**Background**

Stone-care contractors keep the marble floors of hotels, malls and airports glossy by crystallising them: a little agent is sprayed on and buffed dry under a heavily loaded pad. The work is slow and is done at night. They want an autonomous floor-polishing robot that one operator sets up and leaves to work, and can also walk by hand. We build special machines, with our own metal, plastics and electronics workshops and outside suppliers for casting, moulding, forging, machining, printing, forming and coating.

**Goals**

- Take standard 17-inch (432 mm) pads, changed without tools.
- Pad load adjustable from 50 to 65 kg; 42 N m at up to 200 rpm.
- Run 3 hours per charge at 1,250 W in all, from a 51.2 V supply.
- Carry 4.5 litres of agent.
- Work at up to 0.5 m/s, travel at 1 m/s, climb a 10% ramp.
- One person can push the dead robot away.

**Constraints**

- Volume: 120 a year. Works cost: at most €13,000.
- Pass an 800 mm opening; at most 1,000 mm long and 1,200 mm high, to suit service vans.
- At most 190 kg dry, for the tail lift. Strapped down in the van, it sees jolts of 5 g.
- The handlebar takes 400 N forward or downward.
- People may be near. Frontal contact at 0.3 m/s stays under 250 N. At working speed the robot stops before a stair, also on wet stone. No single fault may defeat the emergency stop.
- The agent is mildly acidic, and the air carries mist and stone dust; neither may reach the electronics.
- A workshop must be able to change the battery with controls and handlebar in place.

---

### What the pad asks of the rest

The pad sets most of the loads. At 65 kg it presses with 640 N. With a friction of 0.4 and a mean radius of 149 mm it drags with 640 × 0.4 × 0.149 = 38 N m, within the 42 N m asked. That torque also tries to spin the robot, and only the tyres resist it.

A 10% ramp takes 166 kg × 9.81 × 0.1 = 163 N, or 8 N m at each of two 200 mm wheels. In the van, a head of about 42 kg pulls on its lift with 42 × 9.81 × 5 = 2,060 N.

### Where pad, wheels and battery go

| Choice | Taken | Alternative, and why it loses |
|---|---|---|
| Pad | Between front casters and rear drive wheels | Ahead of the casters: 640 N pushing up 280 mm ahead of them takes 640 × (1 + 280/539) = 970 N off them. They lift unless they carry 60% of the weight |
| Battery | Over the drive axle | In the nose: it takes about 350 N off the drive tyres, which then hold 31 N m against the pad's 42 |
| Head guide | Parallelogram | One arm from the same pivots: lifting the pad's middle by 70 mm lifts its near edge by only 14 |
| Pad load | Head weight plus a spring | Dead weight alone: it can't be adjusted, and 65 kg needs 23 kg more ballast |
| Covers | Vacuum-formed | Injection moulded: 13 moulds at, say, €50,000 over 600 robots add €1,080 each, a twelfth of the cost aim |

The wheels stand 570 apart. At full pad load each keeps an estimated 355 N, so on wet stone with a friction of 0.3 they hold 2 × 355 × 0.3 × 0.285 = 61 N m.

### Driving

Each wheel has a 400 W servo motor with a spring-applied brake, and a 25:1 planetary reducer. That gives 30 N m at 120 rpm, or 1.26 m/s. The reducer is rated 40 N m. The wheel has its own shaft in two 6005 bearings, so the reducer carries torque only. Even with the whole weight on two wheels, the outer bearing sees 815 × 53/28 = 1,540 N. Sliding sideways on dry stone, at a friction of 0.6, adds 815 × 0.6 × 100/28 = 1,750 N. Together that is half its static rating.

A quarter-turn knob in the tail frees both brakes by cable.

### Lifting, loading and floating the head

Four 170 mm links carry the head, and a self-locking actuator with a stroke of 102 mm moves it. The first 70 lower the pad to the floor. The last 32 compress a spring of 8.5 N/mm, from 42 to 314 N. With 410 N of head weight, the pad load runs from about 450 to 720 N, or 46 to 74 kg. The van's jolts, not the lifting, call for the actuator's 2,700 N.

A gimbal ring round the gearbox lets the head tilt 3° each way, and rubber buffers limit it. The pad's torque returns through the links, 259 apart, as a pair of 162 N. Welded frames vary in width, so each of the fourteen pivots is shimmed to a play of 0.5.

The gearmotor is rated 42 N m, 85 at peak. Three lugs in a bayonet clutch hold the pad driver. For a pad change, a flap in the right skirt pulls off and stops all drives; the driver is twisted off and drawn out sideways. It leaves low over the floor, where the tyre's front curves away; at axle height its 410 disc would find only 380 between tyre and front skirt.

### Meeting people and stairs

The front skirt is the bumper. Its steel carrier runs 25 mm on two ball guides, so a corner hit can't jam it, against two shock absorbers. At 0.3 m/s the robot with a full tank holds 166 × 0.3²/2 = 7.5 J. The brakes take about 3 J within the stroke, and the absorbers the rest at 4.5/0.025 = 180 N on average.

Eight drop sensors ring the wheels and lead them by 102 forward and 111 backward. The stop circuit has two channels: one drops the contactor, pump and brake supply, the other takes the torque off the drivers.

### Keeping agent and electronics apart

The tank stands in the nose and lifts out forward. The electronics lie on an aluminium tray above the battery, on rubber mounts. A fan draws air through a filter behind the rear door, and it leaves down the head's opening. The screen and console sit on gaskets, and the cable ways have raised grommets. The pad motor's 10 mm lead hangs in a loop of 50 radius, to follow lift and tilt.

### Making 120 a year

| Pieces | Material | Process, and what it asks |
|---|---|---|
| Large covers | ABS, 3 thick | Vacuum-formed, routed, painted; needs draft, and seams where a form would lock |
| Plinth | ABS sheet | Laser-cut |
| Shoulder covers, collars, cleats, clips, bosses | PA12 | Powder printing; no tools for many small shapes |
| Base plate, bumper carrier and arms | Steel S355 | Laser-cut, bent where needed |
| Other frame, lift and guard plates | Steel S235 | Laser-cut, some bent, most welded |
| Posts and rails | Steel S235 tube, 25 square | Sawn, welded |
| Handlebar | Steel S235 | Bent tubes on bent plate feet, welded |
| Bearing housings, pad hub | Aluminium 6061 | Turned, anodised |
| Gimbal ring, pad disc | Aluminium 6061 | Laser-cut, tapped, anodised |
| Tray | Aluminium 5052 | Laser-cut, bent |
| Head plate, rim, clutch | Stainless 304 | Laser-cut; they sit in the agent's spray |
| Wheel shafts | Steel C45 | Turned, keyways cut |
| Tank | HDPE | Rotationally moulded, in one hollow piece |

Motors, reducers, actuator, wheels, casters, guides, absorbers, battery, drivers and sensors are bought.

### Building and servicing it

The frame is welded and coated first. Wheel drives, then the lift arms and the head from below, then guards, bumper and battery follow. Tray, harness, side covers and handlebar come next. The top is built on the bench and lowered on, with one plug for its leads.

For the battery, the front panel comes off without tools. Ten screws then free the left shoulder cover, skirt, panel and strap, and the battery slides out over the tyre.

### Check against the brief

| Target | Verdict |
|---|---|
| 17-inch pad, no tools | Size met; the change by hand to be tested |
| Pad load 50 to 65 kg | 46 to 74 calculated; to be tested on a scale |
| 42 N m, 200 rpm | Met, by the gearmotor's rating |
| 3 h at 1,250 W, 51.2 V | 51.2 × 86 × 0.9/1,250 = 3.2 h when new, if nine tenths are usable; to be tested. Aged to 80% it gives 2.5 h; 3 h would then take 102 Ah |
| 4.5 litres | Met: 5.3 inside the tank |
| 0.5 and 1 m/s | Met by hand and on floor closed to people: 1.26 at most. Missed where it drives itself on open floor: 0.3 is the limit there |
| 10% ramp | Torque met, 8 of 30 N m; grip on wet stone to be tested |
| Push the dead robot | Brakes release by hand; force to be tested. A lowered pad adds 640 × 0.4 = 256 N, so the lift must first be cranked up |
| 800 opening, 1,000 long, 1,200 high | Met: about 705, 900 and 1,047. The longer bumper makes it 930 long, which leaves 70 for the tail's safety edge |
| 190 kg dry | 160 to 165 estimated; to be weighed |
| 5 g in the van | Actuator holds 2,060 of 2,700 N, and its cross rail sees 2,060 × 450/4/1,228 = 189 of 235 MPa; battery strap, covers and casters to be tested. A caster carries about 310 N, so 1,550 at 5 g, against a rating of 980: it must be stronger, or the frame stand on blocks |
| 400 N on the handlebar | Arms see 200 × 249/992 = 50 MPa without help from the stays; feet to be tested |
| Contact under 250 N | 180 calculated as a mean; the peak, with the bumper's own mass and the motors' last push, to be worked out and tested |
| Stop before a stair | Dry: 65 mm estimated, against a lead of 102 square on and about 96 at an edge 6° askew; to be tested. Wet: 100, so missed by a few millimetres at such an edge unless the robot slows down |
| Stop survives one fault | Two channels; to be tested |
| Mist and dust kept out | Missed as drawn: the filter's 30 ppi foam has pores of 25.4/30 = 0.85 mm. It needs a fine filter, a fan to suit and a sealed motion board; to be tested |
| Battery change | Met: 200 wide between posts 210 apart, its underside at 203 over a tyre 200 high |
| €13,000 | Not costed, which must be done before release; formed covers, printed small parts and bought drives serve it |

The weak spots all stay open, and the first, the third and the last must change:

- On wet stone the stopping margin is 2 mm square on, and none at an edge a few degrees askew. Just after reversing, the casters still point ahead and the lead is only 50. So for the first 300 mm, in which they swing round, the controller holds the robot to 0.15 m/s, which stops in at most 100 × 0.15/0.5 = 30, against 44 at the askew edge. The bumper must grow 30 forward and take its four drop sensors along, for leads of 132 and 126 against 100; the robot is then 930 long. Still to be worked out are the absorbers' seats and the sensor arms, which move with it, and a wider ledge, so that no gap opens under the nose. The creep may then be 0.3 m/s, which stops in at most 100 × 0.3/0.5 = 60, against 50 + 30 = 80, or 74 at the askew edge.
- The bumper doesn't cover top speed, which is allowed only over mapped floor that the front camera sees free. An unseen hit at 0.5 m/s gives about 750 N. So the controller holds the robot to 0.3 m/s unless the operator leads it by the handlebar or has set the floor as closed to people, which costs time wherever it stays open. Working at 0.5 there takes up to 166 × 0.5²/2/250 = 0.083 m of stroke or a safety-rated scanner, unless the buyer agrees to 0.3.
- A sideways hit may reach 420 N, and the tail has no contact bumper. The tail needs a safety edge wired into the stop circuit, standing out past the handlebar, which overhangs the skirt by 61 mm and would hit first. Still to be worked out are how far the edge must give while the robot stops, and how it is held clear of the door and of the operator's feet. The controller slows turning and reversing to speeds at which tests there, too, show less than 250 N.
- The skirt overhangs the pad by 136 mm, so a border along walls stays unpolished. The buyer must say whether it may be done by hand.
- At full spring load the pad needs 43 N m, just over its rating. The controller must end the spring's travel at 22 mm, which gives 65 kg.
- Like plugs can still be exchanged, which the function test must find. They must be coded apart, those of the stop circuit first.

### Not yet safe near stairs and people

The longer bumper and the tail's safety edge aren't yet in the model that follows. Both hold up its release, and so do the controller's speed limits until they are tested, since a fall down a stair or a hard hit can injure someone.

design.py (build123d, millimetres) builds the pieces and their assembly, and ends with product, the parts list, where each made piece names the folder of its shop programs. Its other words: bodies: what moves as one, the first standing still; joins: how the copies of a body hold; joints: a tree, each at 0 in the pose drawn; after: joints that move first; holds_by: the pair that keeps a setting, or hand, or load; stops: copies that meet at the end of a range; loops: pins that close a linkage; couples: gears, screws, belts and cables; followers: pushed along until they touch; rolls: how it runs on the floor; springs: their two ends; cables: drawn only; order: each copy with the way it comes from, and how far; show: about six seconds of the product at work; along: threaded on before the wire is fixed; in_place: wound, tied or threaded where it sits; carries: the load of its use; yearly: how many are made in a year; spec: the ratings, loads, sizes and flows of such a product; drives: what moves each axis; tools: tool points with their payload; unit: two parts of one bought reducer or screw. Part 1 of 5:

FILE: design.py
"""Autonomous stone-care robot: two driven wheels, two casters, and a floating polishing head on a parallelogram lift. The nose points to -x."""

import math
from functools import cache

from build123d import *


FAR, SIDES = 1200, (-1, 1)
UP, DOWN, AHEAD, BACK, LEFT, RIGHT = (0, 0, 1), (0, 0, -1), (-1, 0, 0), (1, 0, 0), (0, -1, 0), (0, 1, 0)
CLEAR, SINK = {3: 3.4, 4: 4.5, 5: 5.5, 6: 6.6, 8: 9}, {4: 9, 6: 13.5}
PITCH = {3: 0.5, 4: 0.7, 5: 0.8, 6: 1, 8: 1.25, 10: 1.5}

# Body skin. Sections: height, nose, tail, half width, half width at the nose
WALL, SEAM, BOND = 3, 1.5, 0.05
HULL = [(230, -402, 408, 264, 222), (440, -386, 403, 286, 240), (650, -370, 398, 295, 247), (860, -354, 393, 280, 230)]
NOSE_FLAT, NOSE_SWEEP, NOSE_R, TAIL_FLAT, TAIL_SWEEP, TAIL_R, CROWN_R, FLANK_X, FLANK_R = 130, 14, 85, 156, 9, 64, 300, -110, 800
DECK_Z, EDGE_R, BROW_X, BROW_ANGLE, BROW_R = 850, 55, -188, 49, 100
LEDGE_Z, SCOOP_Y, SCOOP_X, SCOOP_ANGLE, SCOOP_R, SCOOP_FOOT_R, RIM_R = 782, 200, 280, 32, 26, 40, 9
# Seams, in side view
WAIST_Z, WAIST_X, WAIST_R, CHEEK, BROW, CHIN, FRONT_GAP = 742, -125, 330, (-248, 681), (-270, 738), (-350, 247), 5
SILL = [(500, 373), (-78, 357, 150), (-168, CHIN[1], 20)]
BACK_Y, BACK_Z, SHOULDER_X, SHOULDER_Y, SHOULDER_R = 215, 371, 124, 224, 25
EYE, EYE_SIZE = (-134, 455), (32, 16)
COVER_SCREWS, COVER_SCREW_Z = (170, 338), 750
DOOR, DOOR_Z, DOOR_R, HATCH, HATCH_Z = (212, 300, 17), 484, 22, (164, 232), 493
DOOR_SCREWS, DOOR_BOSS_D, DOOR_GAP = [(a * 84, b * 128) for a in SIDES for b in SIDES], 14, 0.15
AIR_AT, AIR, DOOR_VENT_D, DOOR_VENT_PITCH, INLET_D, RELEASE_HOLE = (68, 516), (88, 108), 8, 11, 28, 54  # the air inlet's middle and size
DOOR_VENTS = [(DOOR_Z - AIR_AT[1] + DOOR_VENT_PITCH * i, AIR_AT[0] + DOOR_VENT_PITCH * j) for i in range(-4, 5) for j in range(-3, 4)]
# Skirt, from the tail round to the nose: x, y, z of the crease, and x, y, z of the top edge
SKIRT_Z, SKIRT_TOP, SKIRT_SPLIT, SKIRT_DRAFT, CREASE, LIP, SKIRT_LEDGE = 36, 202, -228, 1.2, 11, 7, 27
SKIRT = [(406, 0, 300, 404, 0, 364), (406, 90, 300, 404, 90, 364), (405, 180, 300, 403, 180, 364), (402, 250, 300, 399, 240, 364), (394, 300, 290, 389, 268, 364),
         (378, 335, 250, 372, 282, 364), (355, 348, 240, 348, 285, 364), (310, 348, 241, 305, 285, 362), (220, 348, 242, 220, 285, 360), (130, 348, 242, 130, 285, 357),
         (50, 348, 242, 50, 285, 354), (-15, 348, 245, -15, 284, 353), (-68, 337, 224, -72, 281, 342), (-112, 324, 174, -116, 275, 303), (-146, 314, 143, -157, 267, 251),
         (-175, 305, 134, -180, 261, SKIRT_TOP), (-205, 296, 132, -204, 254, SKIRT_TOP), (-250, 283, 130, -245, 244, SKIRT_TOP), (-320, 263, 128, -310, 229, SKIRT_TOP),
         (-378, 247, 122, -358, 214, SKIRT_TOP), (-410, 205, 118, -388, 178, SKIRT_TOP), (-420, 140, 118, -398, 125, SKIRT_TOP), (-424, 70, 118, -403, 62, SKIRT_TOP), (-426, 0, 118, -405, 0, SKIRT_TOP)]
BUMPER_TRAVEL, BUMPER_LAP, BUMPER_SLIM, BUMPER_DROP = 25, 3, 0.984, 4.5  # the front skirt is the bumper: a little slimmer and lower, it slides inside the side skirts
BUMPER_LEDGE, LEDGE_SHIFT, LEDGE_NOTCH = 18, 9, (-250, 240, 6)  # its ledge narrows toward the nose, and is notched for the side skirts' screws
FLAP_X, FLAP_Z, FLAP_R = 195, 165, 20  # the flap for the pad, in the right skirt
LOW_SONAR, NOSE_SONAR_AT, TAIL_SONAR_AT = (12, 20), (-359, 87), (200, 110)  # size; x and z at the nose; y and z at the tail
# Cleats, bonded inside the covers
CLEAT, CLEAT_FOOT, CLEAT_HOLE, CLEAT_IN, CLEAT_HUNG = (28, 24, 20), 6, 17, 2, 5
LEDGE_PAD, PAD_BOSS_D, SHOE, SHOE_Z, SHOE_HOLES = (-215, 231), 14, (180, 58), 84, (120, 34)
SKIRT_CLEAT_X, TAIL_SCREW_Y, WAIST_BLOCK_X, CORNER_CLEAT_X, LOWER_CLEAT_Z, BACK_CLEAT_Y = 55, 130, -110, 319, 420, (90, 142)
SPINE_Y, SPINE_W, SPINE_Z, MAGNET, MAGNET_Z, PEG_Z, PEG_D, PEG_L = 80, 18, (284, 394), (12, 4), 380, 345, 12, 16
# The flap's two brackets: x, and y of the outer face; size; peg, magnet and switch as (ahead of the middle, height under the base plate)
FLAP_MOUNTS, FLAP_BRACKET, FLAP_PEG, FLAP_MAGNET, FLAP_SWITCH = [(-165, 238), (58, 312)], (70, 68, 5), (-23, -36), (-23, -55), (12, -47)

# Console and turret
PLINTH_T, PLINTH = 5, [(-147, 74, 20), (-48, 176, 60), (296, 172, 55)]
PLINTH_Z = DECK_Z + PLINTH_T
DESK_X, DESK_Z, DESK_TILT, RIM_GAP = 142, 905, 12, 1
CONSOLE_FOOT, CONSOLE_TOP = [(-16, 112, 25), (26, 169, 30), (284, 166, 28)], [(-143, 108, 25), (-109, 164, 30), (133, 161, 24)]
SCREEN, SCREEN_BACK, SCREEN_SINK, SCREEN_WAY, VESA = (176, 296, 3), (160, 278, 15), 2, 24, 75  # VESA MIS-D 75, M4
GASKET, TUB_FLANGE, TUB_DRAFT = (6, 1.5), (186, 310), 4
STOP_AT, STOP_D, KEY_AT, KEY_D, LAMPS, LAMP_D, USB_AT, USB_D = (-109, 104), 22, (-108, -120), 19, [(104, y) for y in (104, 58, 6, -42)], 8, (105, -92), 16
CONSOLE_SCREWS, BOSS_DEPTH = [(x, s * y) for x, y in ((43, 146), (254, 144)) for s in SIDES], 11
TURRET = [(PLINTH_Z, -136, 44, 82, 103), (868, -126, 38, 78, 97), (960, -114, 32, 73, 91), (974, -110, 29, 69, 87), (1019, -105, 26, 67, 84)]  # height, front, back, half widths there; it steps in under the sound holes
TURRET_R = (18, 48)
LIDAR_X, LIDAR_Z, LIDAR, LIDAR_NECK, DOME_D, LIDAR_HOLES, LIDAR_RING = -57, 989, (65, 65, 26), (60, 37), 43, (48, 36), (71, 4)
VENT_X, VENT_Z, VENT_D, VENT_PITCH, VENTS = -55, 985, 5.5, 7.5, 7
SPREADER, SPREADER_HOLES, PILLAR_HOLES, SPEAKER_HOLES = (76, 104, 4), (56, 88), (28, 88), [(0, -36), (0, 36)]
CABLE_WAYS, UPSTANDS = [(-52, 0, 50), (138, 0, 50), (248, 32, 30), (236, -90, 30)], {50: 12, 30: 6}  # x, y, diameter; the height of each size's grommet; none lies over the motion board
UPSTAND_SQUEEZE = 0.5  # a fifth of its wall

# Handlebar
BAR_Y, BAR_D, BAR_WALL, BAR_ROOT, BAR_RISE, BAR_BEND, BAR_R, BAR_LEG, BAR_GRIP = 263, 28, 2, (188, 770), 65, 110, 80, 116, 136
CROSSBAR_D, CROSSBAR_AT, STAY_D, STAY_AT, STAY_X, STAY_R, STAY_SUNK = 25, 36, 16, 16, 312, 32, 8
COLLAR_AT, COLLAR_D, COLLAR_RING, COLLAR_STEP, THUMB_AT = 71, 45, 10, 2, 50
FOOT_T, FOOT_Y, FOOT_END, FOOT_SCREW_Y, FOOT_WAY, FOOT_NOTCH, RIVET_NUT = 6, (230, 281), 364, 240, 10, (304, 252), (9, 15)

# Frame
BASE_Z, BASE_T, TUBE, TUBE_WALL, TUBE_R, RAIL_Z, RAIL_Y = 185, 5, 25, 2, 3, 699, 225
BASE_TOP, RAIL_TOP = BASE_Z + BASE_T, RAIL_Z + TUBE
BASE_TAIL = 400
EDGE_BREAK = 0.3  # on the drive cradle and the bumper's carrier, which a hand meets under the skirt
BASE = [(-372, 0), (-369, 115, 60), (-352, 180, 40), (-330, 201, 40), (-245, 226), (-218, 239, 10), (-195, 245), (SKIRT_CLEAT_X - 30, 245, 10), (SKIRT_CLEAT_X - 14, 336, 8), (119, 336, 8), (135, 245, 10),
        (336, 245, 10), (352, 324, 8), (376, 324, 10), (BASE_TAIL, 215, 60)]
WELL = (-192, 112, 146)  # the head's opening: front, back, half width
FRONT_X, MID_X, REAR_X, FRONT_POST_Y, LOW_RAIL_Z, CROSS_HALF = -262, 110, 345, 195, 375, 270
DECK_RAIL_X, BAR_RAILS_X, DECK_POST_Y = -60, (236, 290), 116
TAB, TAB_HOLE = (66, 24, 5), 10
CLIP_AT, CLIP_T, DECK_WASHER, LEAD_AT, LEAD_D = (sum(BAR_RAILS_X) / 2, RAIL_Y - TUBE / 2, 764), 7, (6.4, 18, 1.6), (56, RAIL_Y - TUBE / 2, 350), 10
LOOP_R, LEAD_BESIDE = 50, 9  # the radius of the loop in which the head's leads hang under the clamp; how far the driver sensor's lead lies beside the pad motor's
CLIP_LAND, CLIP_RISE = 3, 14  # the top shell's clips end in a blunt land: its width, and on the deck clips its height over the scoop's ramp
GUARD, GUARD_AT, GUARD_FOOT, GUARD_HOLES, CROSS_GUARD_X, CROSS_GUARD_T = (240, 2, 95), (-215, 151), (58, 26), [(-18, 17), (18, 17)], -272, 3
LOWER_CLEAT_X = (FRONT_X + (TUBE + TAB[1]) / 2, MID_X - (TUBE + TAB[1]) / 2)
FRONT_GUARD, FRONT_GUARD_Z, FRONT_GUARD_HOLES, TOWER_FRONT, TOWER_THREAD = (296, 3), (255, 417), (300, 350), -24, 12
BUSHING_D, TAIL_WAY, NOSE_WAY = 30, (371, 42), (-305, 176)
BASE_WAYS = [(x, s * y) for x, y in (TAIL_WAY, NOSE_WAY) for s in SIDES]
DECK_PLUG_AT, DECK_PLUG, DECK_SOCKET, PLUG_HOLES, SOCKET_HOLES, SOCKET_BRACKET = (145, 775), (32, 58, 34), (22, 50, 20), 46, 70, (44, 3)

# Wheel drives
AXLE_X, WHEEL_D, WHEEL_W, TRACK, RATIO = 255, 200, 50, 570, 25
CRADLE_Y, CRADLE_T, CRADLE_W, CRADLE_R, DRIVE_HOLE, HOUSING_PCD, SERVO_PCD, SERVO_PILOT = 222, 6, 140, 8, 84, 102, 70, 50  # IEC 60 mm servo flange
BEARING, BEARINGS_AT, BEARING_SPRING, SEAL, SEAL_AT = (25, 47, 12), (4, 32), (39, 46.5, 1), (25, 42, 7), 45
HUB_AT, HUB_L, HUB_D, KEY, KEY_Z, KEY_DEPTH, GEAR_SHAFT, END_WASHER, LEAD_IN = 56, 40, 20, (6, 6, 32), 75.5, 3.5, 14, (36, 4), 0.5
HOUSING_OUT = [(41.3, 0), (41.9, 0.6), (41.9, 6), (58.5, 6), (59, 6.5), (59, 15.5), (58.5, 16), (31, 16), (31, 52), (30, 53)]
HOUSING_IN = [(25.5, 0), (25, 0.5), (25, 3.5), (24, 3.5), (23.5, 4), (23.5, 44), (21, 44), (21, 53)]
SHAFT_OUT = [(12, 4), (12.505, 4.8), (12.505, 16), (15, 16), (15, 32), (12.505, 32), (12.505, 55), (12, 56), (9.99, 56), (9.99, 94.2), (9.2, 95)]  # k5 seats
SHAFT_BORE, SHAFT_KEYWAY, SHAFT_RELIEF, SHAFT_THREAD = 36, (5, 9.3, 31), (19, 4), 20  # DIN 6885 keyway, slotted into a relief
GEAR_KEY, TREAD_GROOVES, RELEASE_AT, RELEASE_R, RELEASE_SWING = 28, (-12, 0, 12), -166, 31, 18
CASTER_X, CASTER_Y, CASTER_H, CASTER_D, CASTER_W, TRAIL, CASTER_HOLES = -310, 148, 108, 80, 32, 26, 60
CASTER_BRACKET, CASTER_NECK = (96, 80, 6), (44, 40)  # its legs narrow to 44 from a height of 40, to clear the bumper
# Four drop sensors a side ring the wheels. They lead them by 102 forward and 111 back; at 0.5 m/s, the most for polishing and reversing, the robot stops in 65, on wet stone in 100.
# Each is taught to switch 40 beyond the floor: it passes a ramp's crest, and takes the tread of a stair for a drop.
# It drives faster only forward, over floor that the front camera has seen free 680 ahead; from 1.26 m/s it stops in 560.
NOSE_DROPS, FLANK_DROPS, SENSOR_ARM_Z, SENSOR_ARM_T = [(-386, 93), (-375, 204)], [(105, 322), (366, 311)], 110, 8

# Bumper. A steel carrier runs on two ball guides, which no low or corner hit can lock, against two shock absorbers; its switches open after 4 of its 25.
# What it meets unseen at 0.5 m/s gives 20 J, and 750 N over the stroke.
GUIDE_Y, GUIDE_X, GUIDE, GUIDE_HOLES = 55, -324, (90, 15, 15), 60  # ISO 12090 size 15
RUNNER_X, RUNNER, RUNNER_HOLES = -337, (61, 34, 28), 26
CARRIER_X, CARRIER_T, CARRIER_Z, CARRIER_WALL, CARRIER_LIP = -402, 4, BASE_Z - RUNNER[2], (185, 52, 143), 24  # the wall's half width, foot and top
CARRIER_FORK, CARRIER_STEP, CAM_Y, CAM_LIFT, CAM_RUN = (-325, 33), (96, 28), 78, 4, 9  # the wall's foot steps up over the casters
DAMPER_Z, DAMPER, DAMPER_CAP, DAMPER_NUT = 134, (14, 84), (12, 8), (19, 6)
BUMPER_SWITCH_AT, BUMPER_SWITCH, BUMPER_SWITCH_HOLES, ROLLER_D, PLUNGER_TRAVEL = (-312, 92), (20, 24, 36), [(-5, 6), (5, 6)], 8, 5
FLANK_EDGE, EDGE_SECTION, EDGE_GRIP = ((-345, 234), (-250, 261)), (12, 14), 7  # the arm's edge behind the flank; how far the safety edge stands out, and its height

# Lift and head. The head stands raised.
PIVOT_X, PIVOT_Z, LINK, LINK_W, LINK_T, TIE_AT, TIE_D = -310, (265, 385), 170, 28, 10, 60, 18
STROKE, RAISED, PIVOT_D, BUSH_D, PLAY = 102, 70, 12, 14, 0.5
SHIM, SHOULDER_L = (12.2, 18, 2), 16  # each pivot is shimmed to its play with a pack of 0 to 4.5: that takes up 5 in all between two weldments, which hold 2 each
LINK_ANGLE = math.degrees(math.asin(STROKE / 2 / LINK))
CARRIAGE_X = PIVOT_X + LINK * math.cos(math.radians(LINK_ANGLE))
CARRIAGE_Z = [z + STROKE / 2 for z in PIVOT_Z]
TRUNNION_Z, TRUNNION, TRUNNION_THREAD = sum(CARRIAGE_Z) / 2, (35, 25), 20
GIMBAL, GIMBAL_BORE, GIMBAL_T, FLOAT = 110, 176, 20, 3
PAD_X, CHEEK_Y = CARRIAGE_X + GIMBAL, GIMBAL + 1
PAD_D, PAD_T, FACING_T, DISC_D, DISC_T, DISC_PILOT, CLUTCH_PCD = 432, 15, 3, 410, 6, 60, 84
DISC_Z = RAISED + PAD_T + FACING_T
PAD_BORE, CENTRE_PCD, CENTRE_H, CENTRE_FLOOR = 90, 74, 7, 4
LUG_PCD, LUG, LUG_HEAD, LUG_SEAT, CLUTCH_T, CLUTCH_CORE = 140, (8, 5.5), (13, 3), 16, 5, 110
HUB_Z, HUB_RECESS = DISC_Z + LUG[1] - CLUTCH_T + (LUG_SEAT - LUG_HEAD[0]) / 2, (37, 9)  # the raised driver hangs 2 under the clutch
PAD_HUB_OUT = [(22, 0), (29.8, 5), (29.8, 11), (51.5, 11), (52, 11.5), (52, 20.5), (51.5, 21), (25, 21), (25, 42), (24, 43)]
SPINDLE_D, SPINDLE_KEYWAY, GEARBOX_D, GEARBOX_PILOT, GEARBOX_PCD = 25, (8, 15.8), 163, 80, 136  # DIN 6885 keyway
HEAD_Z, HEAD_T, HEAD_D, RIM, SPLASH = RAISED + 62, 5, 456, (2, 25), (2, 52)
HEAD_TOP, GIMBAL_Z = HEAD_Z + HEAD_T, RAISED + 95
BUFFER, BUFFER_AT = (10, 3), CHEEK_Y + LINK_T / 2
BALLAST_Y, BALLAST_R, BALLAST_T, BALLAST_SCREWS = 140, 222, 20, [(-70, 172), (70, 172)]
DRIVER_SENSOR, DRIVER_SENSOR_GAP = (132, 62), 5
SPRING_WIRE, SPRING_D, SPRING_COILS, SPRING_FREE, SPRING_FITTED = 3.5, 33.5, 6.5, 80, 75
ROD_SEAT, ROD_FOOT = TRUNNION[1] / 2 + SPRING_FITTED, -TRUNNION[1] / 2 - 1
ROD_STOP = -ROD_FOOT + STROKE - RAISED
ROD_WASHER, ROD_FLATS = (8.4, 21, 4), 32
SPRING_ROD = [(3.1, ROD_FOOT - 17), (4, ROD_FOOT - 16), (4, ROD_FOOT), (5.6, ROD_FOOT), (5.97, ROD_FOOT + 0.6), (5.97, ROD_STOP), (11, ROD_STOP), (11, ROD_SEAT),
              (17.5, ROD_SEAT), (17.5, ROD_SEAT + 5), (4, ROD_SEAT + 5), (4, ROD_SEAT + 8), (5, ROD_SEAT + 8), (5, ROD_SEAT + 20), (4, ROD_SEAT + 21)]
CLEVIS_Z, CLEVIS_GAP, CLEVIS_T, CLEVIS_D = 680, 21, 5, 10
RAM_TOP, RAM_KEY = -57, (6, 16, 12)  # the key of the actuator's ram: width, reach and length
CLEVIS_SPAN = CLEVIS_GAP + 2 * CLEVIS_T + 0.8
CLEVIS_PIN = [(7.5, -3), (8, -2.5), (8, 0), (4.98, 0), (4.98, CLEVIS_SPAN), (4, CLEVIS_SPAN), (4, CLEVIS_SPAN + 1.05), (4.98, CLEVIS_SPAN + 1.05), (4.98, CLEVIS_SPAN + 3.2), (4.2, CLEVIS_SPAN + 4)]

# Dosing, supply and electronics
SHELF_Z, SHELF_T, SHELF_X, SHELF_H = 420, 4, (-336, -197), (26, 170)
TANK, TANK_R, TANK_WALL, STRAP_Z = (138, 236, 190), 16, 4, 505
NECK_X, NECK_Y, NECK_D, NECK_H, NECK_BORE = -26, 55, 48, 22, (41.4, 16)
TANK_X, TANK_Z = SHELF_X[1] - TANK[0] / 2, SHELF_Z + SHELF_T
PUMP_AT, PUMP_HOLES, NOZZLE_X, BARREL_D = (-130, 195), (30, 56), -286, 12
SCANNER_X, SCANNER_HOLES, CAMERA, CAMERA_HOLES, CAMERA_Z = -339, (40, 40), (26, 100, 38), 45, 375
COVER_SWITCH, COVER_SWITCH_HOLES, COVER_SWITCH_Z, SWITCH_GAP = (26, 38, 13), 28, 300, 3
BATTERY, BATTERY_X, PAN_T, STRAP_T, STRAP_W, STRAP_HOLE_Y, CUSHION, CUSHION_GAP = (200, 420, 262), (MID_X + REAR_X) / 2, 3, 3, 50, 234, (44, 360, 6), 4
SLEEPER, STRAP_PITCH = (190, 22, 10), 26  # the sleepers raise the pan, so that the battery slides out over the tyre
KEEPER, KEEPER_HEAD, BATTERY_PLUG = (8, 3.5), (13, 2.5), (24, 30)
BATTERY_Z = BASE_TOP + SLEEPER[2] + PAN_T
TRAY_X, TRAY_Y, TRAY_T, TRAY_LIP, BULKHEAD, MOUNT_Z, MOUNT_H, MOUNT_Y = (-95, 362), 200, 3, 25, 110, 470, 15, 176
BULKHEAD_Y, TRAY_WING = 140, (380, 152)
TRAY_Z = MOUNT_Z + MOUNT_H
TRAY_TOP = TRAY_Z + TRAY_T
MOUNTS = [(x, s * MOUNT_Y) for x in (MID_X - (TUBE + TAB[1]) / 2, REAR_X + (TUBE + TAB[1]) / 2) for s in SIDES]
TRAY_WAYS, FAN_AT, FAN, FAN_BORE, FAN_HOLES, INLET_AT, INLET_HOLES = [(331, -44), (331, 44)], (94, 548), (80, 38), 76, 71.5, (-84, 548), 36
DUCT_X, FILTER_T, KNOB_AT, KNOB_D, KNOB_DRUM, KNOB_SWING, KNOB_HOLES = (374, 394, 404, 412), 12, (358, -84, 452), 50, 14, 90, 32
FUSE_Z, FUSE_COVER = 540, (38, 20, 14)
ISOLATOR_AT, ISOLATOR, ISOLATOR_NECK, ISOLATOR_HOLES, ISOLATOR_EAR = (-104, 642), (60, 4, 50, 42), (44, 41), 46, 72  # its flange and body: width and depth
BOARD, BOARD_R, BOARD_AT, BOARD_HOLES, STANDOFF = (160, 140, 2), 3, (-8, 118), (148, 128), 12
FLOOR_PLUGS = ("inner drop", "outer drop", "flank drop", "rear drop", "nose sonar", "tail sonar", "sonar")
BOARD_PLUGS = {**{name: (12 * (k - 5), 62) for k, name in enumerate((*(f"right {p}" for p in FLOOR_PLUGS), "driver", "thumb", "pump", "right brake"))},
               **{name: (12 * (k - 5), -62) for k, name in enumerate((*(f"left {p}" for p in FLOOR_PLUGS), "level", "host", "tail", "bus"))},
               **{name: (-72, 16 * (k - 3)) for k, name in enumerate(("left bumper", "left edge", "stop", "cover", "flap", "right edge", "right bumper"))},
               **{name: (72, 16 * (k - 3)) for k, name in enumerate(("lamps", "lift", "left brake", "coil", "power", "fan"))}}
# Bought units on the tray: length, width, height, number of sockets, places on its floor
UNITS = {"Computer": (130, 130, 55, 9, [(-15, -115)]), "Lift driver": (70, 50, 28, 3, [(-20, 8)]), "Converter 12 V": (100, 64, 36, 6, [(152, -150)]), "Converter 24 V": (100, 64, 36, 3, [(152, -72)]),
         "Wheel driver": (110, 72, 36, 6, [(152, 18), (152, 110)]), "Pad driver": (80, 130, 50, 4, [(260, 118)]), "Contactor": (50, 56, 62, 3, [(255, -50)]), "Bus block": (44, 110, 30, 8, [(255, -137)]),
         "Charge relay": (40, 60, 45, 4, [(255, 16)]), "Fuse holder": (70, 36, 32, 4, [])}
SOCKET_H, UNIT_FOOT, CLINCH = 8, (13, 3), (7.9, 2, 5.4, 0.9)


def sin(a):
    return math.sin(math.radians(a))


def cos(a):
    return math.cos(math.radians(a))


def tan(a):
    return math.tan(math.radians(a))


def grid(a, b):
    return [(i * a / 2, j * b / 2) for i in SIDES for j in SIDES]


def circle(d, count, start=0):
    return [(d / 2 * cos(start + k * 360 / count), d / 2 * sin(start + k * 360 / count)) for k in range(count)]


def moved(points, x, y):
    return [(a + x, b + y) for a, b in points]


def facing(at, way, x=None):
    """A place whose z axis points that way."""
    return Location(Plane(at, x_dir=x, z_dir=way))


def rounded(points):
    """A face through corners (x, y) or (x, y, radius)."""
    face = Face(Wire.make_polygon([(p[0], p[1], 0) for p in points]))
    for p in points:
        if len(p) > 2:
            face = face.fillet_2d(p[2], [face.vertices().sort_by_distance((p[0], p[1], 0))[0]])
    return face if face.normal_at().Z > 0 else -face


def oblong(a, b, r, x=0, y=0):
    return rounded([(x - a / 2, y - b / 2, r), (x + a / 2, y - b / 2, r), (x + a / 2, y + b / 2, r), (x - a / 2, y + b / 2, r)])


def both(half):
    """A half outline and its mirror image about y = 0."""
    return half + [(p[0], -p[1], *p[2:]) for p in half[::-1] if p[1]]


def inset(face, by):
    return Face(face.outer_wire().offset_2d(-by)) if by else face


def folded(line, t, r):
    """The section of a sheet whose middle follows the line, bent with the inner radius r."""
    ways = [(Vector(b) - Vector(a)).normalized() for a, b in zip(line, line[1:])]
    faces = {1: [], -1: []}
    for p, a, b in zip(line, ways[:1] + ways, ways + ways[-1:]):
        mitre, turn = (a + b) / (1 + a.dot(b)), a.cross(b).Z
        for s in faces:
            corner = (p[0] - s * mitre.Y * t / 2, p[1] + s * mitre.X * t / 2)
            faces[s].append(corner if abs(turn) < 1e-6 else (*corner, r if s * turn > 0 else r + t))
    return rounded(faces[1] + faces[-1][::-1])


def across(face, y0=-FAR, y1=FAR):
    """A side view, drawn out from y0 to y1."""
    return Solid.extrude(Plane.XZ.offset(-y0) * face, (0, y1 - y0, 0))


def upright(face, z0=-FAR, z1=FAR):
    """A plan view, drawn out from z0 to z1."""
    return Solid.extrude(Plane.XY.offset(z0) * face, (0, 0, z1 - z0))


def lengthwise(face, x0=-FAR, x1=FAR):
    """An end view, drawn out from x0 to x1."""
    return Solid.extrude(Plane.YZ.offset(x0) * face, (x1 - x0, 0, 0))


def block(x0, x1, y0, y1, z0, z1):
    return Solid.make_box(abs(x1 - x0), abs(y1 - y0), abs(z1 - z0), Plane((min(x0, x1), min(y0, y1), min(z0, z1))))


def rod(d, z0, z1, x=0, y=0):
    return Solid.make_cylinder(d / 2, abs(z1 - z0), Plane((x, y, min(z0, z1))))


def peg(d, length, at, way):
    return Solid.make_cylinder(d / 2, length, Plane(at, z_dir=way))


def turned(profile):
    """A profile of (radius, z), revolved about z."""
    return Solid.revolve(Plane.XZ * rounded(profile), 360, Axis.Z)


def capped(profile):
    return [(0, profile[0][1]), *profile, (0, profile[-1][1])]


def cut(*shapes):
    add(list(shapes), mode=Mode.SUBTRACT)


def keep(shape):
    add(shape, mode=Mode.INTERSECT)


def drill(d, places, depth=None):
    with Locations(*places):
        Hole(d / 2, depth)


def break_edges(sheet, t):
    """Chamfers the cut edges on both faces of a bent sheet of thickness t."""
    normals = lambda edge: [face.normal_at(edge @ 0.5) for face in sheet.faces() if edge in face.edges()]
    chamfer([edge for edge in sheet.edges() if abs(edge.length - t) > 0.001 and abs(Vector.dot(*normals(edge))) < 0.01], EDGE_BREAK)


def tap(d, depth, at, way):
    """A blind tapped hole, with its core hole four pitches deeper."""
    cut(peg(d, depth, at, way), peg(round(d - PITCH[d] + 0.01, 1), depth + 4 * PITCH[d], at, way))


# ---- Covers

PILLARS = moved(grid(*PILLAR_HOLES), LIDAR_X, 0)


@cache
def body_form(depth=0):
    """The body's skin, or the surface that lies depth under it."""
    plans = [Pos(0, 0, z) * inset(rounded(both([(nose, NOSE_FLAT, CROWN_R), (nose + NOSE_SWEEP, slim, NOSE_R), (FLANK_X, half, FLANK_R), (tail - TAIL_SWEEP, half, TAIL_R), (tail, TAIL_FLAT, CROWN_R)])), depth)
             for z, nose, tail, half, slim in HULL]
    side = rounded([(-600, 0), (600, 0), (600, DECK_Z), (BROW_X, DECK_Z, BROW_R), (-600, DECK_Z - (600 + BROW_X) * tan(BROW_ANGLE))])
    roof = across(inset(side, depth))
    with BuildPart() as form:
        loft(plans)
        keep(roof)
        crosses = lambda e: e.geom_type == GeomType.LINE and e.length > 2 * TAIL_FLAT
        fillet([e for e in form.edges() if roof.shell().distance_to(e @ 0.5) < 0.01 and not crosses(e)], EDGE_R - depth)
    return form.part.solid()


@cache
def scoop(depth):
    side = rounded([(SCOOP_X - 200, LEDGE_Z + 200 * tan(SCOOP_ANGLE)), (SCOOP_X, LEDGE_Z, SCOOP_FOOT_R), (600, LEDGE_Z), (600, 1000), (SCOOP_X - 200, 1000)])
    with BuildPart() as form:
        add(across(inset(side, -depth), SCOOP_Y - depth, 400))
        fillet([e for e in form.faces().sort_by(Axis.Y)[0].edges() if e.center().Z < 900 and e.center().X < 590], SCOOP_R + depth)
    return form.part.solid()


@cache
def hull(depth=0):
    """The body, with a scoop for the hand under each arm of the handlebar."""
    scoops = [scoop(depth), scoop(depth).mirror(Plane.XZ)]
    with BuildPart() as form:
        add(body_form(depth))
        cut(*scoops)
        fillet([e for e in form.edges(Select.LAST) if body_form(depth).shell().distance_to(e @ 0.5) < 0.01 and min(s.shell().distance_to(e @ 0.5) for s in scoops) < 0.01], RIM_R - depth)
    return form.part.solid()


@cache
def skin():
    return hull().cut(hull(WALL))


def nose_x(z):
    return HULL[0][1] + (HULL[1][1] - HULL[0][1]) * (z - HULL[0][0]) / (HULL[1][0] - HULL[0][0])


def tail_x(z):
    return HULL[0][2] + (HULL[1][2] - HULL[0][2]) * (z - HULL[0][0]) / (HULL[1][0] - HULL[0][0])


def slot(a, b, x, y):
    """An outline with round ends, a long and b wide."""
    r, h = b / 2, (a - b) / 2
    return Face(Wire([Edge.make_line((x - h, y - r), (x + h, y - r)), Edge.make_three_point_arc((x + h, y - r), (x + h + r, y), (x + h, y + r)),
                      Edge.make_line((x + h, y + r), (x - h, y + r)), Edge.make_three_point_arc((x - h, y + r), (x - h - r, y), (x - h, y - r))]))


def side_outline():
    return rounded([CHIN, CHEEK, (WAIST_X, WAIST_Z, WAIST_R), (500, WAIST_Z), *SILL])


def front_outline():
    return rounded([(-500, CHIN[1] + (500 + CHIN[0] - FRONT_GAP) * tan(NOSE_LEAN)), (CHIN[0] - FRONT_GAP, CHIN[1]), (CHEEK[0] - FRONT_GAP + 2, CHEEK[1] + 2), (BROW[0] - SEAM - 1, BROW[1]), (BROW[0] - SEAM - 1 + (DECK_Z - BROW[1]) * tan(NOSE_LEAN), DECK_Z), (-500, DECK_Z)])


def top_outline():
    return rounded([BROW, (CHEEK[0] - 0.5, CHEEK[1] + SEAM), (WAIST_X, WAIST_Z + SEAM, WAIST_R), (500, WAIST_Z + SEAM), (500, 900), (BROW[0], 900)])


def shoulder_outline(side, gap=0):
    return rounded([(SHOULDER_X + gap, side * 400), (SHOULDER_X + gap, side * (SHOULDER_Y + gap), SHOULDER_R - gap), (500, side * (SHOULDER_Y + gap)), (500, side * 400)])


NOSE_LEAN, TAIL_LEAN = (math.degrees(math.atan(x(1) - x(0))) for x in (nose_x, tail_x))
NOSE, TAIL = Pos(nose_x(0), 0, 0) * Rot(0, NOSE_LEAN, 0), Pos(tail_x(0), 0, 0) * Rot(0, TAIL_LEAN, 0)


def opening(lean, z, width, height, r):
    """An outline that lies on the flat of the nose or the tail."""
    return Plane.YZ * oblong(width, height, r, 0, z / cos(lean))


FRONT_OPENINGS = [opening(NOSE_LEAN, CAMERA_Z, CAMERA[1] + 16, CAMERA[0] + 12, 6)]
REAR_OPENINGS = [opening(TAIL_LEAN, RAIL_Z + TUBE / 2, CAMERA[1] + 3, CAMERA[0] + 3, 6), opening(TAIL_LEAN, HATCH_Z, HATCH[1], HATCH[0], 15),
                 Face(Wire.make_circle(ISOLATOR_NECK[0] / 2 + 3, Plane((0, ISOLATOR_AT[0], ISOLATOR_AT[1] / cos(TAIL_LEAN)), z_dir=BACK)))]


@cache
def make_left_panel():
    with BuildPart() as panel:
        add(skin())
        keep(across(side_outline(), -400, -BACK_Y))
        cut(across(slot(*EYE_SIZE, *EYE)))
    return panel.part


def make_right_panel():
    with BuildPart() as panel:
        add(mirror(make_left_panel(), Plane.XZ, mode=Mode.PRIVATE))
    return panel.part


def make_front_panel():
    """Drawn with the flat of the nose upright."""
    with BuildPart() as panel:
        add(NOSE.inverse() * (skin() & across(front_outline())))
        extrude(FRONT_OPENINGS, 10, both=True, mode=Mode.SUBTRACT)
    return panel.part


def make_rear_panel():
    """Drawn with the flat of the tail upright."""
    with BuildPart() as panel:
        add(TAIL.inverse() * skin())
        keep(block(-100, 100, SEAM - BACK_Y, BACK_Y - SEAM, BACK_Z / cos(TAIL_LEAN), WAIST_Z / cos(TAIL_LEAN)))
        extrude(REAR_OPENINGS, 10, both=True, mode=Mode.SUBTRACT)
    return panel.part


def make_top_shell():
    with BuildPart() as shell:
        add(skin())
        keep(across(top_outline()))
        cut(*(upright(shoulder_outline(s)) for s in SIDES))
        cut(*(rod(d, 800, 900, x, y) for x, y, d in CABLE_WAYS), *(rod(CLEAR[4], 800, 900, *p) for p in CONSOLE_SCREWS + PILLARS))
    return shell.part


DOOR_PLACE = facing((tail_x(DOOR_Z) + DOOR_GAP, 0, DOOR_Z), (1, 0, tail_x(0) - tail_x(1)), x=(tail_x(0) - tail_x(1), 0, -1))
DOOR_INLET, DOOR_KNOB = (DOOR_Z - INLET_AT[1], INLET_AT[0]), (DOOR_Z - KNOB_AT[2], KNOB_AT[1])


def door_form(depth=0, below=0):
    with BuildPart() as form:
        loft([Pos(0, 0, z) * inset(oblong(DOOR[0], DOOR[1], DOOR_R), depth + z * tan(5)) for z in (-below, DOOR[2] - depth)], ruled=True)
        fillet(form.edges().group_by(Axis.Z)[-1], 6 - depth)
    return form.part.solid()


def make_door():
    with BuildPart() as door:
        add(door_form())
        cut(door_form(WALL, 1))
        drill(CLEAR[4], DOOR_SCREWS)
        drill(DOOR_VENT_D, DOOR_VENTS)
        drill(INLET_D, [DOOR_INLET])
        drill(RELEASE_HOLE, [DOOR_KNOB])
    return door.part


def boss(d, height, screw):
    """A round spacer; its bore passes the screw, or seats a heat-set insert."""
    with BuildPart() as part:
        add(rod(d, 0, height))
        drill(screw + 1, [(0, 0)])
    return part.part


def make_door_boss():
    return boss(DOOR_BOSS_D, DOOR[2] - WALL, 4)


def make_ledge_pad():
    return boss(PAD_BOSS_D, SKIRT_TOP - WALL - BASE_TOP, 4)


def blend(rows, steps):
    """Points on the closed cubic B-spline that the rows steer."""
    weights = [((1 - t) ** 3 / 6, (3 * t ** 3 - 6 * t * t + 4) / 6, (-3 * t ** 3 + 3 * t * t + 3 * t + 1) / 6, t ** 3 / 6) for t in (k / steps for k in range(steps))]
    return [[sum(w * rows[(i + j - 1) % len(rows)][c] for j, w in enumerate(four)) for c in range(len(rows[0]))] for i in range(len(rows)) for four in weights]


@cache
def skirt_rings(depth, bumper=False):
    """Nine rings: the hem, three round the crease, three round the lip, and the ledge's inner edge with one beyond it."""
    rows = blend(SKIRT + [(a, -b, c, d, -e, f) for a, b, c, d, e, f in SKIRT[-2:0:-1]], 2)
    rows = [(a, b * BUMPER_SLIM, c, d, e * BUMPER_SLIM, f - BUMPER_DROP) for a, b, c, d, e, f in rows] if bumper else rows
    foot, ledge, net = SKIRT_Z - 10, BUMPER_LEDGE if bumper else SKIRT_LEDGE, []
    for k, row in enumerate(rows):
        crease, top = Vector(row[:3]), Vector(row[3:])
        run = Vector(rows[(k + 1) % len(rows)][3:5]) - Vector(rows[k - 1][3:5])
        inward = Vector(-run.Y, run.X, 0).normalized()
        hem = Vector(crease.X, crease.Y, foot) - inward * (crease.Z - foot) * tan(SKIRT_DRAFT)
        down, up = (hem - crease).normalized(), (top - crease).normalized()
        net.append([(hem, -down), (crease + down * CREASE, -down), (crease + (down + up) * CREASE / 4, up - down), (crease + up * CREASE, up), (top - up * LIP, up),
                    (top + (inward - up) * LIP / 4, up + inward), (top + inward * LIP, inward), (top + inward * ledge, inward), (top + inward * (ledge + 6), inward)])
    rings = [[net[k][j][0] - (net[(k + 1) % len(net)][j][0] - net[k - 1][j][0]).cross(net[k][j][1]).normalized() * depth for k in range(len(net))] for j in range(9)]
    return [[Vector(p.X, p.Y, foot) for p in rings[0]], *rings[1:]]


def ring(points):
    return Wire([Edge.make_spline(points, periodic=True, parameters=list(range(len(points) + 1)))])


@cache
def skirt_form(depth=0, bumper=False):
    points = skirt_rings(depth, bumper)
    wires = [ring(p) for p in (*points[:7], points[8], [Vector(p.X * 0.5, p.Y * 0.4, 300 - 5 * depth) for p in points[8]])]
    bands = [Face.make_surface_from_curves(wires[k].edge(), wires[k + 1].edge()) for k in (0, 3, 6, 7)] + [Shell.make_loft(wires[k:k + 3]).face() for k in (1, 4)]
    return Solid(Shell([Face(wires[0]), *bands, Face(wires[-1])])).fix()


def ledge_edge(bumper=False):
    return [p - (LEDGE_SHIFT * bumper, 0, 0) for p in skirt_rings(0, bumper)[7]]


@cache
def skirt(x0, x1, y0, y1, bumper=False):
    with BuildPart() as part:
        add(skirt_form(0, bumper))
        cut(skirt_form(WALL, bumper))
        keep(block(x0, x1, y0, y1, SKIRT_Z, FAR))
        cut(upright(Face(ring([Vector(p.X, p.Y) for p in ledge_edge(bumper)]))))
    return part.part


SIDE_PADS, TAIL_SCREW_Z = [(LEDGE_PAD[0], s * LEDGE_PAD[1]) for s in SIDES], BASE_TOP + TAB[0] - TAB_HOLE
SHOE_SCREWS = moved(grid(*SHOE_HOLES), 0, SHOE_Z)


def meet(form, start, way):
    """Where a line from inside leaves the form, and the outward normal there."""
    return max(form.find_intersection_points(Axis(start, way)), key=lambda hit: (hit[0] - Vector(start)).dot(Vector(way)))


@cache
def low_sonars():
    """On the skirt, z outward: nose left and right, then tail left and right."""
    lines = [((NOSE_SONAR_AT[0], 0, NOSE_SONAR_AT[1]), (0, s, 0)) for s in SIDES] + [((0, s * TAIL_SONAR_AT[0], TAIL_SONAR_AT[1]), BACK) for s in SIDES]
    return [facing(*meet(skirt_form(0, k < 2), *line)) for k, line in enumerate(lines)]


def tail_wall(depth=0):
    return meet(skirt_form(depth), (0, TAIL_SCREW_Y, TAIL_SCREW_Z), BACK)[0].X


def make_tail_pad():
    return sleeve(CLEAR[5], PAD_BOSS_D, 0, round(tail_wall(WALL) - BASE_TAIL - 0.25, 1))


def nose_wall(y, z):
    return meet(skirt_form(0, True), (0, y, z), AHEAD)[0].X


def make_front_skirt():
    with BuildPart() as part:
        add(skirt(-FAR, SKIRT_SPLIT + BUMPER_LAP, -FAR, FAR, True))
        cut(upright(oblong(100, 2 * LEDGE_NOTCH[1], LEDGE_NOTCH[2], LEDGE_NOTCH[0] + 50)))
        cut(*(peg(CLEAR[5], 40, (CARRIER_X, *p), AHEAD) for p in SHOE_SCREWS))
        cut(*(place * rod(LOW_SONAR[0], -10, 5) for place in low_sonars()[:2]))
    return part.part


def make_bumper_shoe():
    """Bonded inside the nose of the front skirt, it lies on the carrier: a hit only presses it"""
    width, height = SHOE
    with BuildPart() as shoe:
        add(lengthwise(oblong(width, height, 8, 0, SHOE_Z), CARRIER_X - 40, CARRIER_X))
        keep(skirt_form(WALL, True).translate((2 * BOND, 0, 0)))
        cut(*(lengthwise(oblong(46, height - 12, 6, s * 26, SHOE_Z)) for s in SIDES), *(lengthwise(oblong(12, height - 12, 4, s * (width / 2 - 12), SHOE_Z)) for s in SIDES))
        cut(*(peg(CLEAR[5], 40, (CARRIER_X, *p), AHEAD) for p in SHOE_SCREWS))
    return shoe.part


@cache
def make_left_skirt():
    """The two halves meet at the tail. Each is screwed on its ledge and at the tail, from outside"""
    with BuildPart() as part:
        add(skirt(SKIRT_SPLIT, FAR, -FAR, -SEAM / 2))
        cut(rod(CLEAR[4], BASE_TOP, SKIRT_TOP + 5, *SIDE_PADS[0]), peg(CLEAR[5], 20, (BASE_TAIL, -TAIL_SCREW_Y, TAIL_SCREW_Z), BACK), low_sonars()[2] * rod(LOW_SONAR[0], -10, 5))
    return part.part


def flap_outline(gap=0):
    return rounded([(SKIRT_SPLIT - 30, 0), (FLAP_X + gap, 0), (FLAP_X + gap, FLAP_Z + gap, FLAP_R + gap), (SKIRT_SPLIT - 30, FLAP_Z + gap)])


def make_right_skirt():
    with BuildPart() as part:
        add(mirror(make_left_skirt(), Plane.XZ, mode=Mode.PRIVATE))
        cut(across(flap_outline(SEAM)))
    return part.part


def make_pad_flap():
    """It pulls off by its hem, and the pad driver goes in and out here"""
    with BuildPart() as flap:
        add(mirror(make_left_skirt(), Plane.XZ, mode=Mode.PRIVATE))
        keep(across(flap_outline()))
    return flap.part


FLAP_PLACES = [facing((x, y, BASE_Z), RIGHT, AHEAD) for x, y in FLAP_MOUNTS]
FLAP_SENSED = (*FLAP_SWITCH, COVER_SWITCH[2] + SWITCH_GAP)


def flap_block(place, sensed):
    """Bonded inside the flap: its conical peg finds a bracket, and a magnet holds it there. sensed: a second magnet faces the flap's switch."""
    (u, high), low, (_, v, step) = FLAP_PEG, FLAP_MAGNET[1], FLAP_SENSED
    with BuildPart() as holder:
        add(place * upright(oblong(SPINE_W, high - low + SPINE_W, 3, u, (high + low) / 2), 0, 100))
        if sensed:
            add(place * block(u, FLAP_SWITCH[0] + 10, v - 10, v + 10, step, 100))
            cut(place * rod(MAGNET[0] + 0.2, step, step + MAGNET[1], *FLAP_SWITCH))
        keep(skirt_form(WALL).translate((0, -2 * BOND, 0)))
        add(place * facing((u, high, 0), DOWN) * locating_peg())
        cut(place * rod(MAGNET[0] + 0.2, 0, MAGNET[1], *FLAP_MAGNET))
    return holder.part


def make_front_flap_block():
    return flap_block(FLAP_PLACES[0], False)


def make_rear_flap_block():
    return flap_block(FLAP_PLACES[1], True)


def locating_peg():
    return turned(capped([(PEG_D / 2, 0), (PEG_D / 2, 6), (2, PEG_L)]))


def cleat_place(form, start, way, lean, up=1):
    """A cleat stands level with its back on the form, and its screw on the line from start; with up = -1 it hangs."""
    line, way, mid = Vector(start), Vector(way), up * CLEAT[2] / 2
    normal = meet(form, line + (0, 0, mid), way)[1]
    inward = -Vector(normal.X, normal.Y).normalized()
    start = line - (inward - way * inward.dot(way)) * CLEAT_HOLE
    backs = [meet(form, start + (0, 0, high), way)[0] - (0, 0, high) - inward * abs(high) * tan(lean) for high in (0, mid, 2 * mid)]
    back, along, aside = max(backs, key=inward.dot) + inward * 2 * BOND, inward.cross(Vector(UP)), way.cross(Vector(UP))
    return facing(back - along * (back + inward * CLEAT_HOLE - line).dot(aside) / along.dot(aside), (0, 0, up), inward)


@cache
def cleat_places(kind):
    inner = hull(WALL)
    if kind == "skirt":
        return [cleat_place(skirt_form(WALL), (SKIRT_CLEAT_X, 0, BASE_TOP), (0, s, 0), CLEAT_IN) for s in SIDES]
    if kind == "lower":
        return [cleat_place(inner, (x, 0, LOWER_CLEAT_Z - TAB[2]), (0, s, 0), CLEAT_HUNG, -1) for s in SIDES for x in LOWER_CLEAT_X]
    if kind == "back":
        return [cleat_place(inner, (0, s * y, z), BACK, CLEAT_IN) for y, z in zip(BACK_CLEAT_Y, (RAIL_Z, LOW_RAIL_Z)) for s in SIDES]


def cleat_holes(kind):
    return [tuple((place * Pos(CLEAT_HOLE, 0, 0)).position) for place in cleat_places(kind)]


def cleat(lean):
    length, width, height = CLEAT
    with BuildPart() as part:
        add(across(rounded([(0, 0), (length, 0), (length, CLEAT_FOOT), (7, height), (height * tan(lean), height)]), -width / 2, width / 2))
        cut(block(6, length, 3 - width / 2, width / 2 - 3, CLEAT_FOOT, height))
        drill(CLEAR[5], [(CLEAT_HOLE, 0)])
    return part.part


def make_cleat():
    return cleat(CLEAT_IN)


def make_skirt_cleat():
    """A fork that slides onto the edge of the base plate."""
    length, width, height = CLEAT
    under, web = -BASE_T - 0.5, 8
    with BuildPart() as fork:
        add(across(rounded([(0, under - CLEAT_FOOT), (length, under - CLEAT_FOOT), (length, under - 3), (length - 5, under), (web, under), (web, 0), (length - 5, 0), (length, 3),
                            (length, CLEAT_FOOT), (7, height), (height * tan(CLEAT_IN), height), (0, 0)]), -width / 2, width / 2))
    return fork.part


def make_lower_cleat():
    """It hangs under its tab, so that its screw is reached from below, with the skirt and the front panel off."""
    return cleat(CLEAT_HUNG)


BRACE_TABS, BRACE_TOP = [(COVER_SCREWS[0] - 24, 273), (CORNER_CLEAT_X, 245)], COVER_SCREW_Z + 7  # a driver reaches both screws beside the handlebar's foot


@cache
def cover_screw_places():
    """On the left side: the floor of the recess for each screw of the shoulder cover."""
    return [facing(meet(hull(), (x, 0, COVER_SCREW_Z), LEFT)[0] + (0, 1.4, 0), LEFT) for x in COVER_SCREWS]


@cache
def brace_seats():
    return [meet(hull(WALL), (x, 0, COVER_SCREW_Z), LEFT)[0] + (0, 1, 0) for x in COVER_SCREWS]

@cache
def make_left_brace():
    """Bonded along the side panel's upper edge: it is screwed to the frame and takes the shoulder cover's screws."""
    x0, x1 = BRACE_TABS[0][0] - 12, COVER_SCREWS[1] + 8
    with BuildPart() as brace:
        add(block(x0, x1, -280, -300, RAIL_Z, WAIST_Z - 2))
        add([block(x - 12, x + 12, 7 - y, -300, RAIL_Z, RAIL_Z + CLEAT_FOOT) for x, y in BRACE_TABS])
        add([block(x + s * 9, x + s * 12, 7 - y, -300, RAIL_Z, RAIL_Z + 16) for x, y in BRACE_TABS[1:] for s in SIDES])
        add([block(x - 8, x + 8, -277, -300, RAIL_Z, BRACE_TOP) for x in COVER_SCREWS])
        keep(hull(WALL).translate((0, BOND, 0)))
        cut(*(rod(CLEAR[5], 600, 800, x, -y) for x, y in BRACE_TABS))
        drill(5, cover_screw_places())
    return brace.part


def make_right_brace():
    with BuildPart() as brace:
        add(mirror(make_left_brace(), Plane.XZ, mode=Mode.PRIVATE))
    return brace.part


SPINE_X = PIVOT_X + TOWER_FRONT - FRONT_GUARD[1]
RAIL_FRONT, RAIL_MID = FRONT_X - TUBE / 2, RAIL_Z + TUBE / 2


def make_spine():
    """Bonded inside the front panel: its conical peg finds the front guard and carries the panel. The upper magnet holds; the lower seat faces the cover switch."""
    (z0, z1), step, back = SPINE_Z, -COVER_SWITCH[2] - SWITCH_GAP, lambda z: nose_x(z) + WALL + BOND - SPINE_X
    with BuildPart() as spine:
        add(across(rounded([(back(z0), z0), (step, z0), (step, PEG_Z - 20, 4), (0, PEG_Z - 14), (0, z1), (back(z1), z1)]), -SPINE_W / 2, SPINE_W / 2))
        add(facing((0, 0, PEG_Z), BACK) * locating_peg())
        cut(*(peg(MAGNET[0] + 0.2, MAGNET[1], (x, 0, z), AHEAD) for x, z in ((0, MAGNET_Z), (step, COVER_SWITCH_Z))))
    return spine.part


def brow_x(z):
    """The inside of the sloping brow, a bond line under the skin."""
    return BROW_X - (DECK_Z - (WALL + BOND) / cos(BROW_ANGLE) - z) / tan(BROW_ANGLE)


def make_brow_block():
    """Bonded inside the top of the front panel, with a magnet that lies on the frame's front rail."""
    z0, z1 = RAIL_MID - 10, RAIL_MID + 10
    with BuildPart() as holder:
        add(across(rounded([(brow_x(z0), z0), (RAIL_FRONT, z0), (RAIL_FRONT, z1), (brow_x(z1), z1)]), -SPINE_W / 2, SPINE_W / 2))
        cut(peg(MAGNET[0] + 0.2, MAGNET[1], (RAIL_FRONT, 0, RAIL_MID), AHEAD))
    return holder.part


RAIL_SIDE = RAIL_Y + TUBE / 2


@cache
def make_left_waist_block():
    """Bonded inside the side panel's upper front corner, with a magnet that lies on the frame's side rail."""
    with BuildPart() as holder:
        add(across(oblong(30, 20, 3, WAIST_BLOCK_X, RAIL_MID), -300, -RAIL_SIDE))
        keep(hull(WALL).translate((0, BOND, 0)))
        cut(peg(MAGNET[0] + 0.2, MAGNET[1], (WAIST_BLOCK_X, -RAIL_SIDE, RAIL_MID), LEFT))
    return holder.part


def make_right_waist_block():
    with BuildPart() as holder:
        add(mirror(make_left_waist_block(), Plane.XZ, mode=Mode.PRIVATE))
    return holder.part


def make_brow_clip():
    """Bonded under the top shell's brow. Its screw is reached from the nose, with the front panel off."""
    x, z0, z1 = RAIL_FRONT - CLIP_T, BROW[1] + 18, BROW[1] + 48
    land = (brow_x(z1) + CLIP_LAND * sin(BROW_ANGLE), z1 - CLIP_LAND * cos(BROW_ANGLE))
    with BuildPart() as clip:
        add(across(rounded([(x, RAIL_Z - 2), (RAIL_FRONT - 3, RAIL_Z - 2), (RAIL_FRONT, RAIL_Z + 3), (RAIL_FRONT, RAIL_TOP + 1), (FRONT_X + 4, RAIL_TOP + 1), land, (brow_x(z1), z1), (brow_x(z0), z0),
                            (brow_x(z0), BROW[1] + 2), (x, RAIL_TOP + 2)]), -12, 12))
        drill(CLEAR[6], [facing((x, 0, RAIL_MID), AHEAD)])
    return clip.part


DECK_POST_H = DECK_Z - WALL - RAIL_TOP - TUBE


def make_deck_post():
    with BuildPart() as post:
        add(turned([(3, 0), (10, 0), (10, DECK_POST_H - 10), (17, DECK_POST_H - 3), (17, DECK_POST_H), (7, DECK_POST_H), (7, 18), (3, 14)]))
    return post.part


@cache
def make_left_deck_clip():
    """Bonded under the top shell. Its screw is reached from the side, with the shoulder cover off."""
    x, y, z = CLIP_AT
    inner = 12 + CLIP_LAND - y
    land = [(u, LEDGE_Z + CLIP_RISE + (SCOOP_X - u) * tan(SCOOP_ANGLE)) for u in (x + 20, x - 20)]
    with BuildPart() as clip:
        add(lengthwise(rounded([(-y, z - 10), (-y, z + 13, 2), (inner, z + 13), (inner, 830), (-y - 10, 830), (-y - 10, z + 13), (-y - CLIP_T, z + 10), (-y - CLIP_T, z - 10)]), x - 12, x + 12))
        keep(across(rounded([(x - 20, 0), (x + 20, 0), *land])))
        keep(hull(WALL).translate((0, 0, -2 * BOND)))
        drill(CLEAR[5], [facing((x, -y, z), LEFT)])
    return clip.part


def make_right_deck_clip():
    with BuildPart() as clip:
        add(mirror(make_left_deck_clip(), Plane.XZ, mode=Mode.PRIVATE))
    return clip.part


def leg_place(side):
    """The foot of an arm of the handlebar, z along its leg."""
    return facing((BAR_ROOT[0], side * BAR_Y, BAR_ROOT[1]), (cos(BAR_RISE), 0, sin(BAR_RISE)), x=(sin(BAR_RISE), 0, -cos(BAR_RISE)))


STAY_Z = RAIL_TOP + TUBE + FOOT_T + STAY_D / 2


@cache
def shoulder():
    """The left shoulder with its whole collar, which ends in a stepped ring."""
    r, step = COLLAR_D / 2, COLLAR_AT - COLLAR_RING
    collar = leg_place(-1) * turned(capped([(r - 3, 25), (r + COLLAR_STEP + 1, COLLAR_AT - 24), (r + COLLAR_STEP, step - 1), (r, step), (r, COLLAR_AT - 2), (r - 2, COLLAR_AT)]))
    with BuildPart() as part:
        add([hull(), collar])
        keep(upright(shoulder_outline(-1, SEAM), WAIST_Z + SEAM))
        cut(hull(WALL))
    return part.part


def collar_slot(gap):
    return leg_place(-1) * block(-BAR_D / 2 - gap, BAR_D / 2 + gap, 0.5 - gap, 60, 20, 120)


@cache
def make_left_shoulder():
    with BuildPart() as cover:
        add(shoulder())
        cut(leg_place(-1) * rod(BAR_D + 3, 20, 120), collar_slot(1))
        cut(lengthwise(rounded([(-BAR_Y - 9, 700), (9 - BAR_Y, 700), (9 - BAR_Y, STAY_Z + 9, 8), (-BAR_Y - 9, STAY_Z + 9, 8)]), 350, 450))
        cut(*(place * rod(CLEAR[4], -8, 0) for place in cover_screw_places()), *(place * rod(9, 0, 8) for place in cover_screw_places()))
    return cover.part


def make_right_shoulder():
    with BuildPart() as cover:
        add(mirror(make_left_shoulder(), Plane.XZ, mode=Mode.PRIVATE))
    return cover.part


@cache
def make_left_collar():
    """The inboard half of the collar, which closes the shoulder cover's slot"""
    with BuildPart() as collar:
        add(shoulder())
        keep(collar_slot(0))
        cut(leg_place(-1) * rod(BAR_D + 0.2, 20, 120), leg_place(-1) * block(-20, 20, 0, 5, 20, 120))
    return collar.part


def make_right_collar():
    with BuildPart() as collar:
        add(mirror(make_left_collar(), Plane.XZ, mode=Mode.PRIVATE))
    return collar.part


# ---- Console and turret

DESK = Pos(DESK_X, 0, DESK_Z) * Rot(0, DESK_TILT, 0)
SCREEN_FLOOR = -SCREEN_SINK - SCREEN_BACK[2]


def make_plinth():
    with BuildPart() as plinth:
        add(upright(rounded(both(PLINTH)), 0, PLINTH_T))
        cut(*(rod(d, 0, PLINTH_T, x, y) for x, y, d in CABLE_WAYS))
        drill(5, CONSOLE_SCREWS + PILLARS)
    return plinth.part


@cache
def console_form(depth=0, below=0):
    """The console's skin, or the surface that lies depth under it, drawn on below its foot."""
    *front, (back, *corner) = CONSOLE_TOP
    foot, top = Pos(0, 0, PLINTH_Z) * inset(rounded(both(CONSOLE_FOOT)), depth), DESK * Pos(0, 0, -depth) * inset(rounded(both([*front, (back + 0.4 * depth, *corner)])), 0.9 * depth)
    with BuildPart() as form:
        loft([Pos(0, 0, -below) * inset(foot, -below * tan(5))] * bool(below) + [foot, top], ruled=True)
        fillet(max(form.faces(), key=lambda f: f.center().Z).edges(), 5 - depth)
    return form.part.solid()


def tub_form(depth=0):
    """The hollow for the screen's back, or the surface that lies depth behind it, with the room above its flange."""
    floor, rim = SCREEN_FLOOR - depth, -WALL - depth
    plans = [Pos(0, 0, z) * inset(oblong(SCREEN_BACK[0] + 2, SCREEN_BACK[1] + 2, 4), -depth - (z - SCREEN_FLOOR) * tan(TUB_DRAFT)) for z in (floor, rim)]
    with BuildPart() as form:
        loft(plans, ruled=True)
        fillet(form.edges().group_by(Axis.Z)[0], 0.8 + depth)
        add(upright(oblong(TUB_FLANGE[0] + 60, TUB_FLANGE[1] + 60, 5), rim, 20))
    return form.part.solid()


TUB_HOLES = [(SCREEN_WAY, (0, 0)), *((CLEAR[4], p) for p in grid(VESA, VESA))]


def make_screen_tub():
    """Bonded under the desk, it carries the screen and seats its gasket"""
    with BuildPart() as tub:
        add(tub_form(WALL))
        cut(tub_form())
        keep(block(-TUB_FLANGE[0] / 2, TUB_FLANGE[0] / 2, -TUB_FLANGE[1] / 2, TUB_FLANGE[1] / 2, -FAR, 0))
        for d, place in TUB_HOLES:
            drill(d, [place])
    return tub.part


def console_post(x):
    """Bonded under the sloping desk, with an insert in its foot"""
    with BuildPart() as post:
        add(rod(10, 0, 100))
        cut(Pos(-x, 0, -PLINTH_Z) * DESK * block(-FAR, FAR, -FAR, FAR, -WALL - BOND, FAR), rod(5, 0, BOSS_DEPTH))
    return post.part
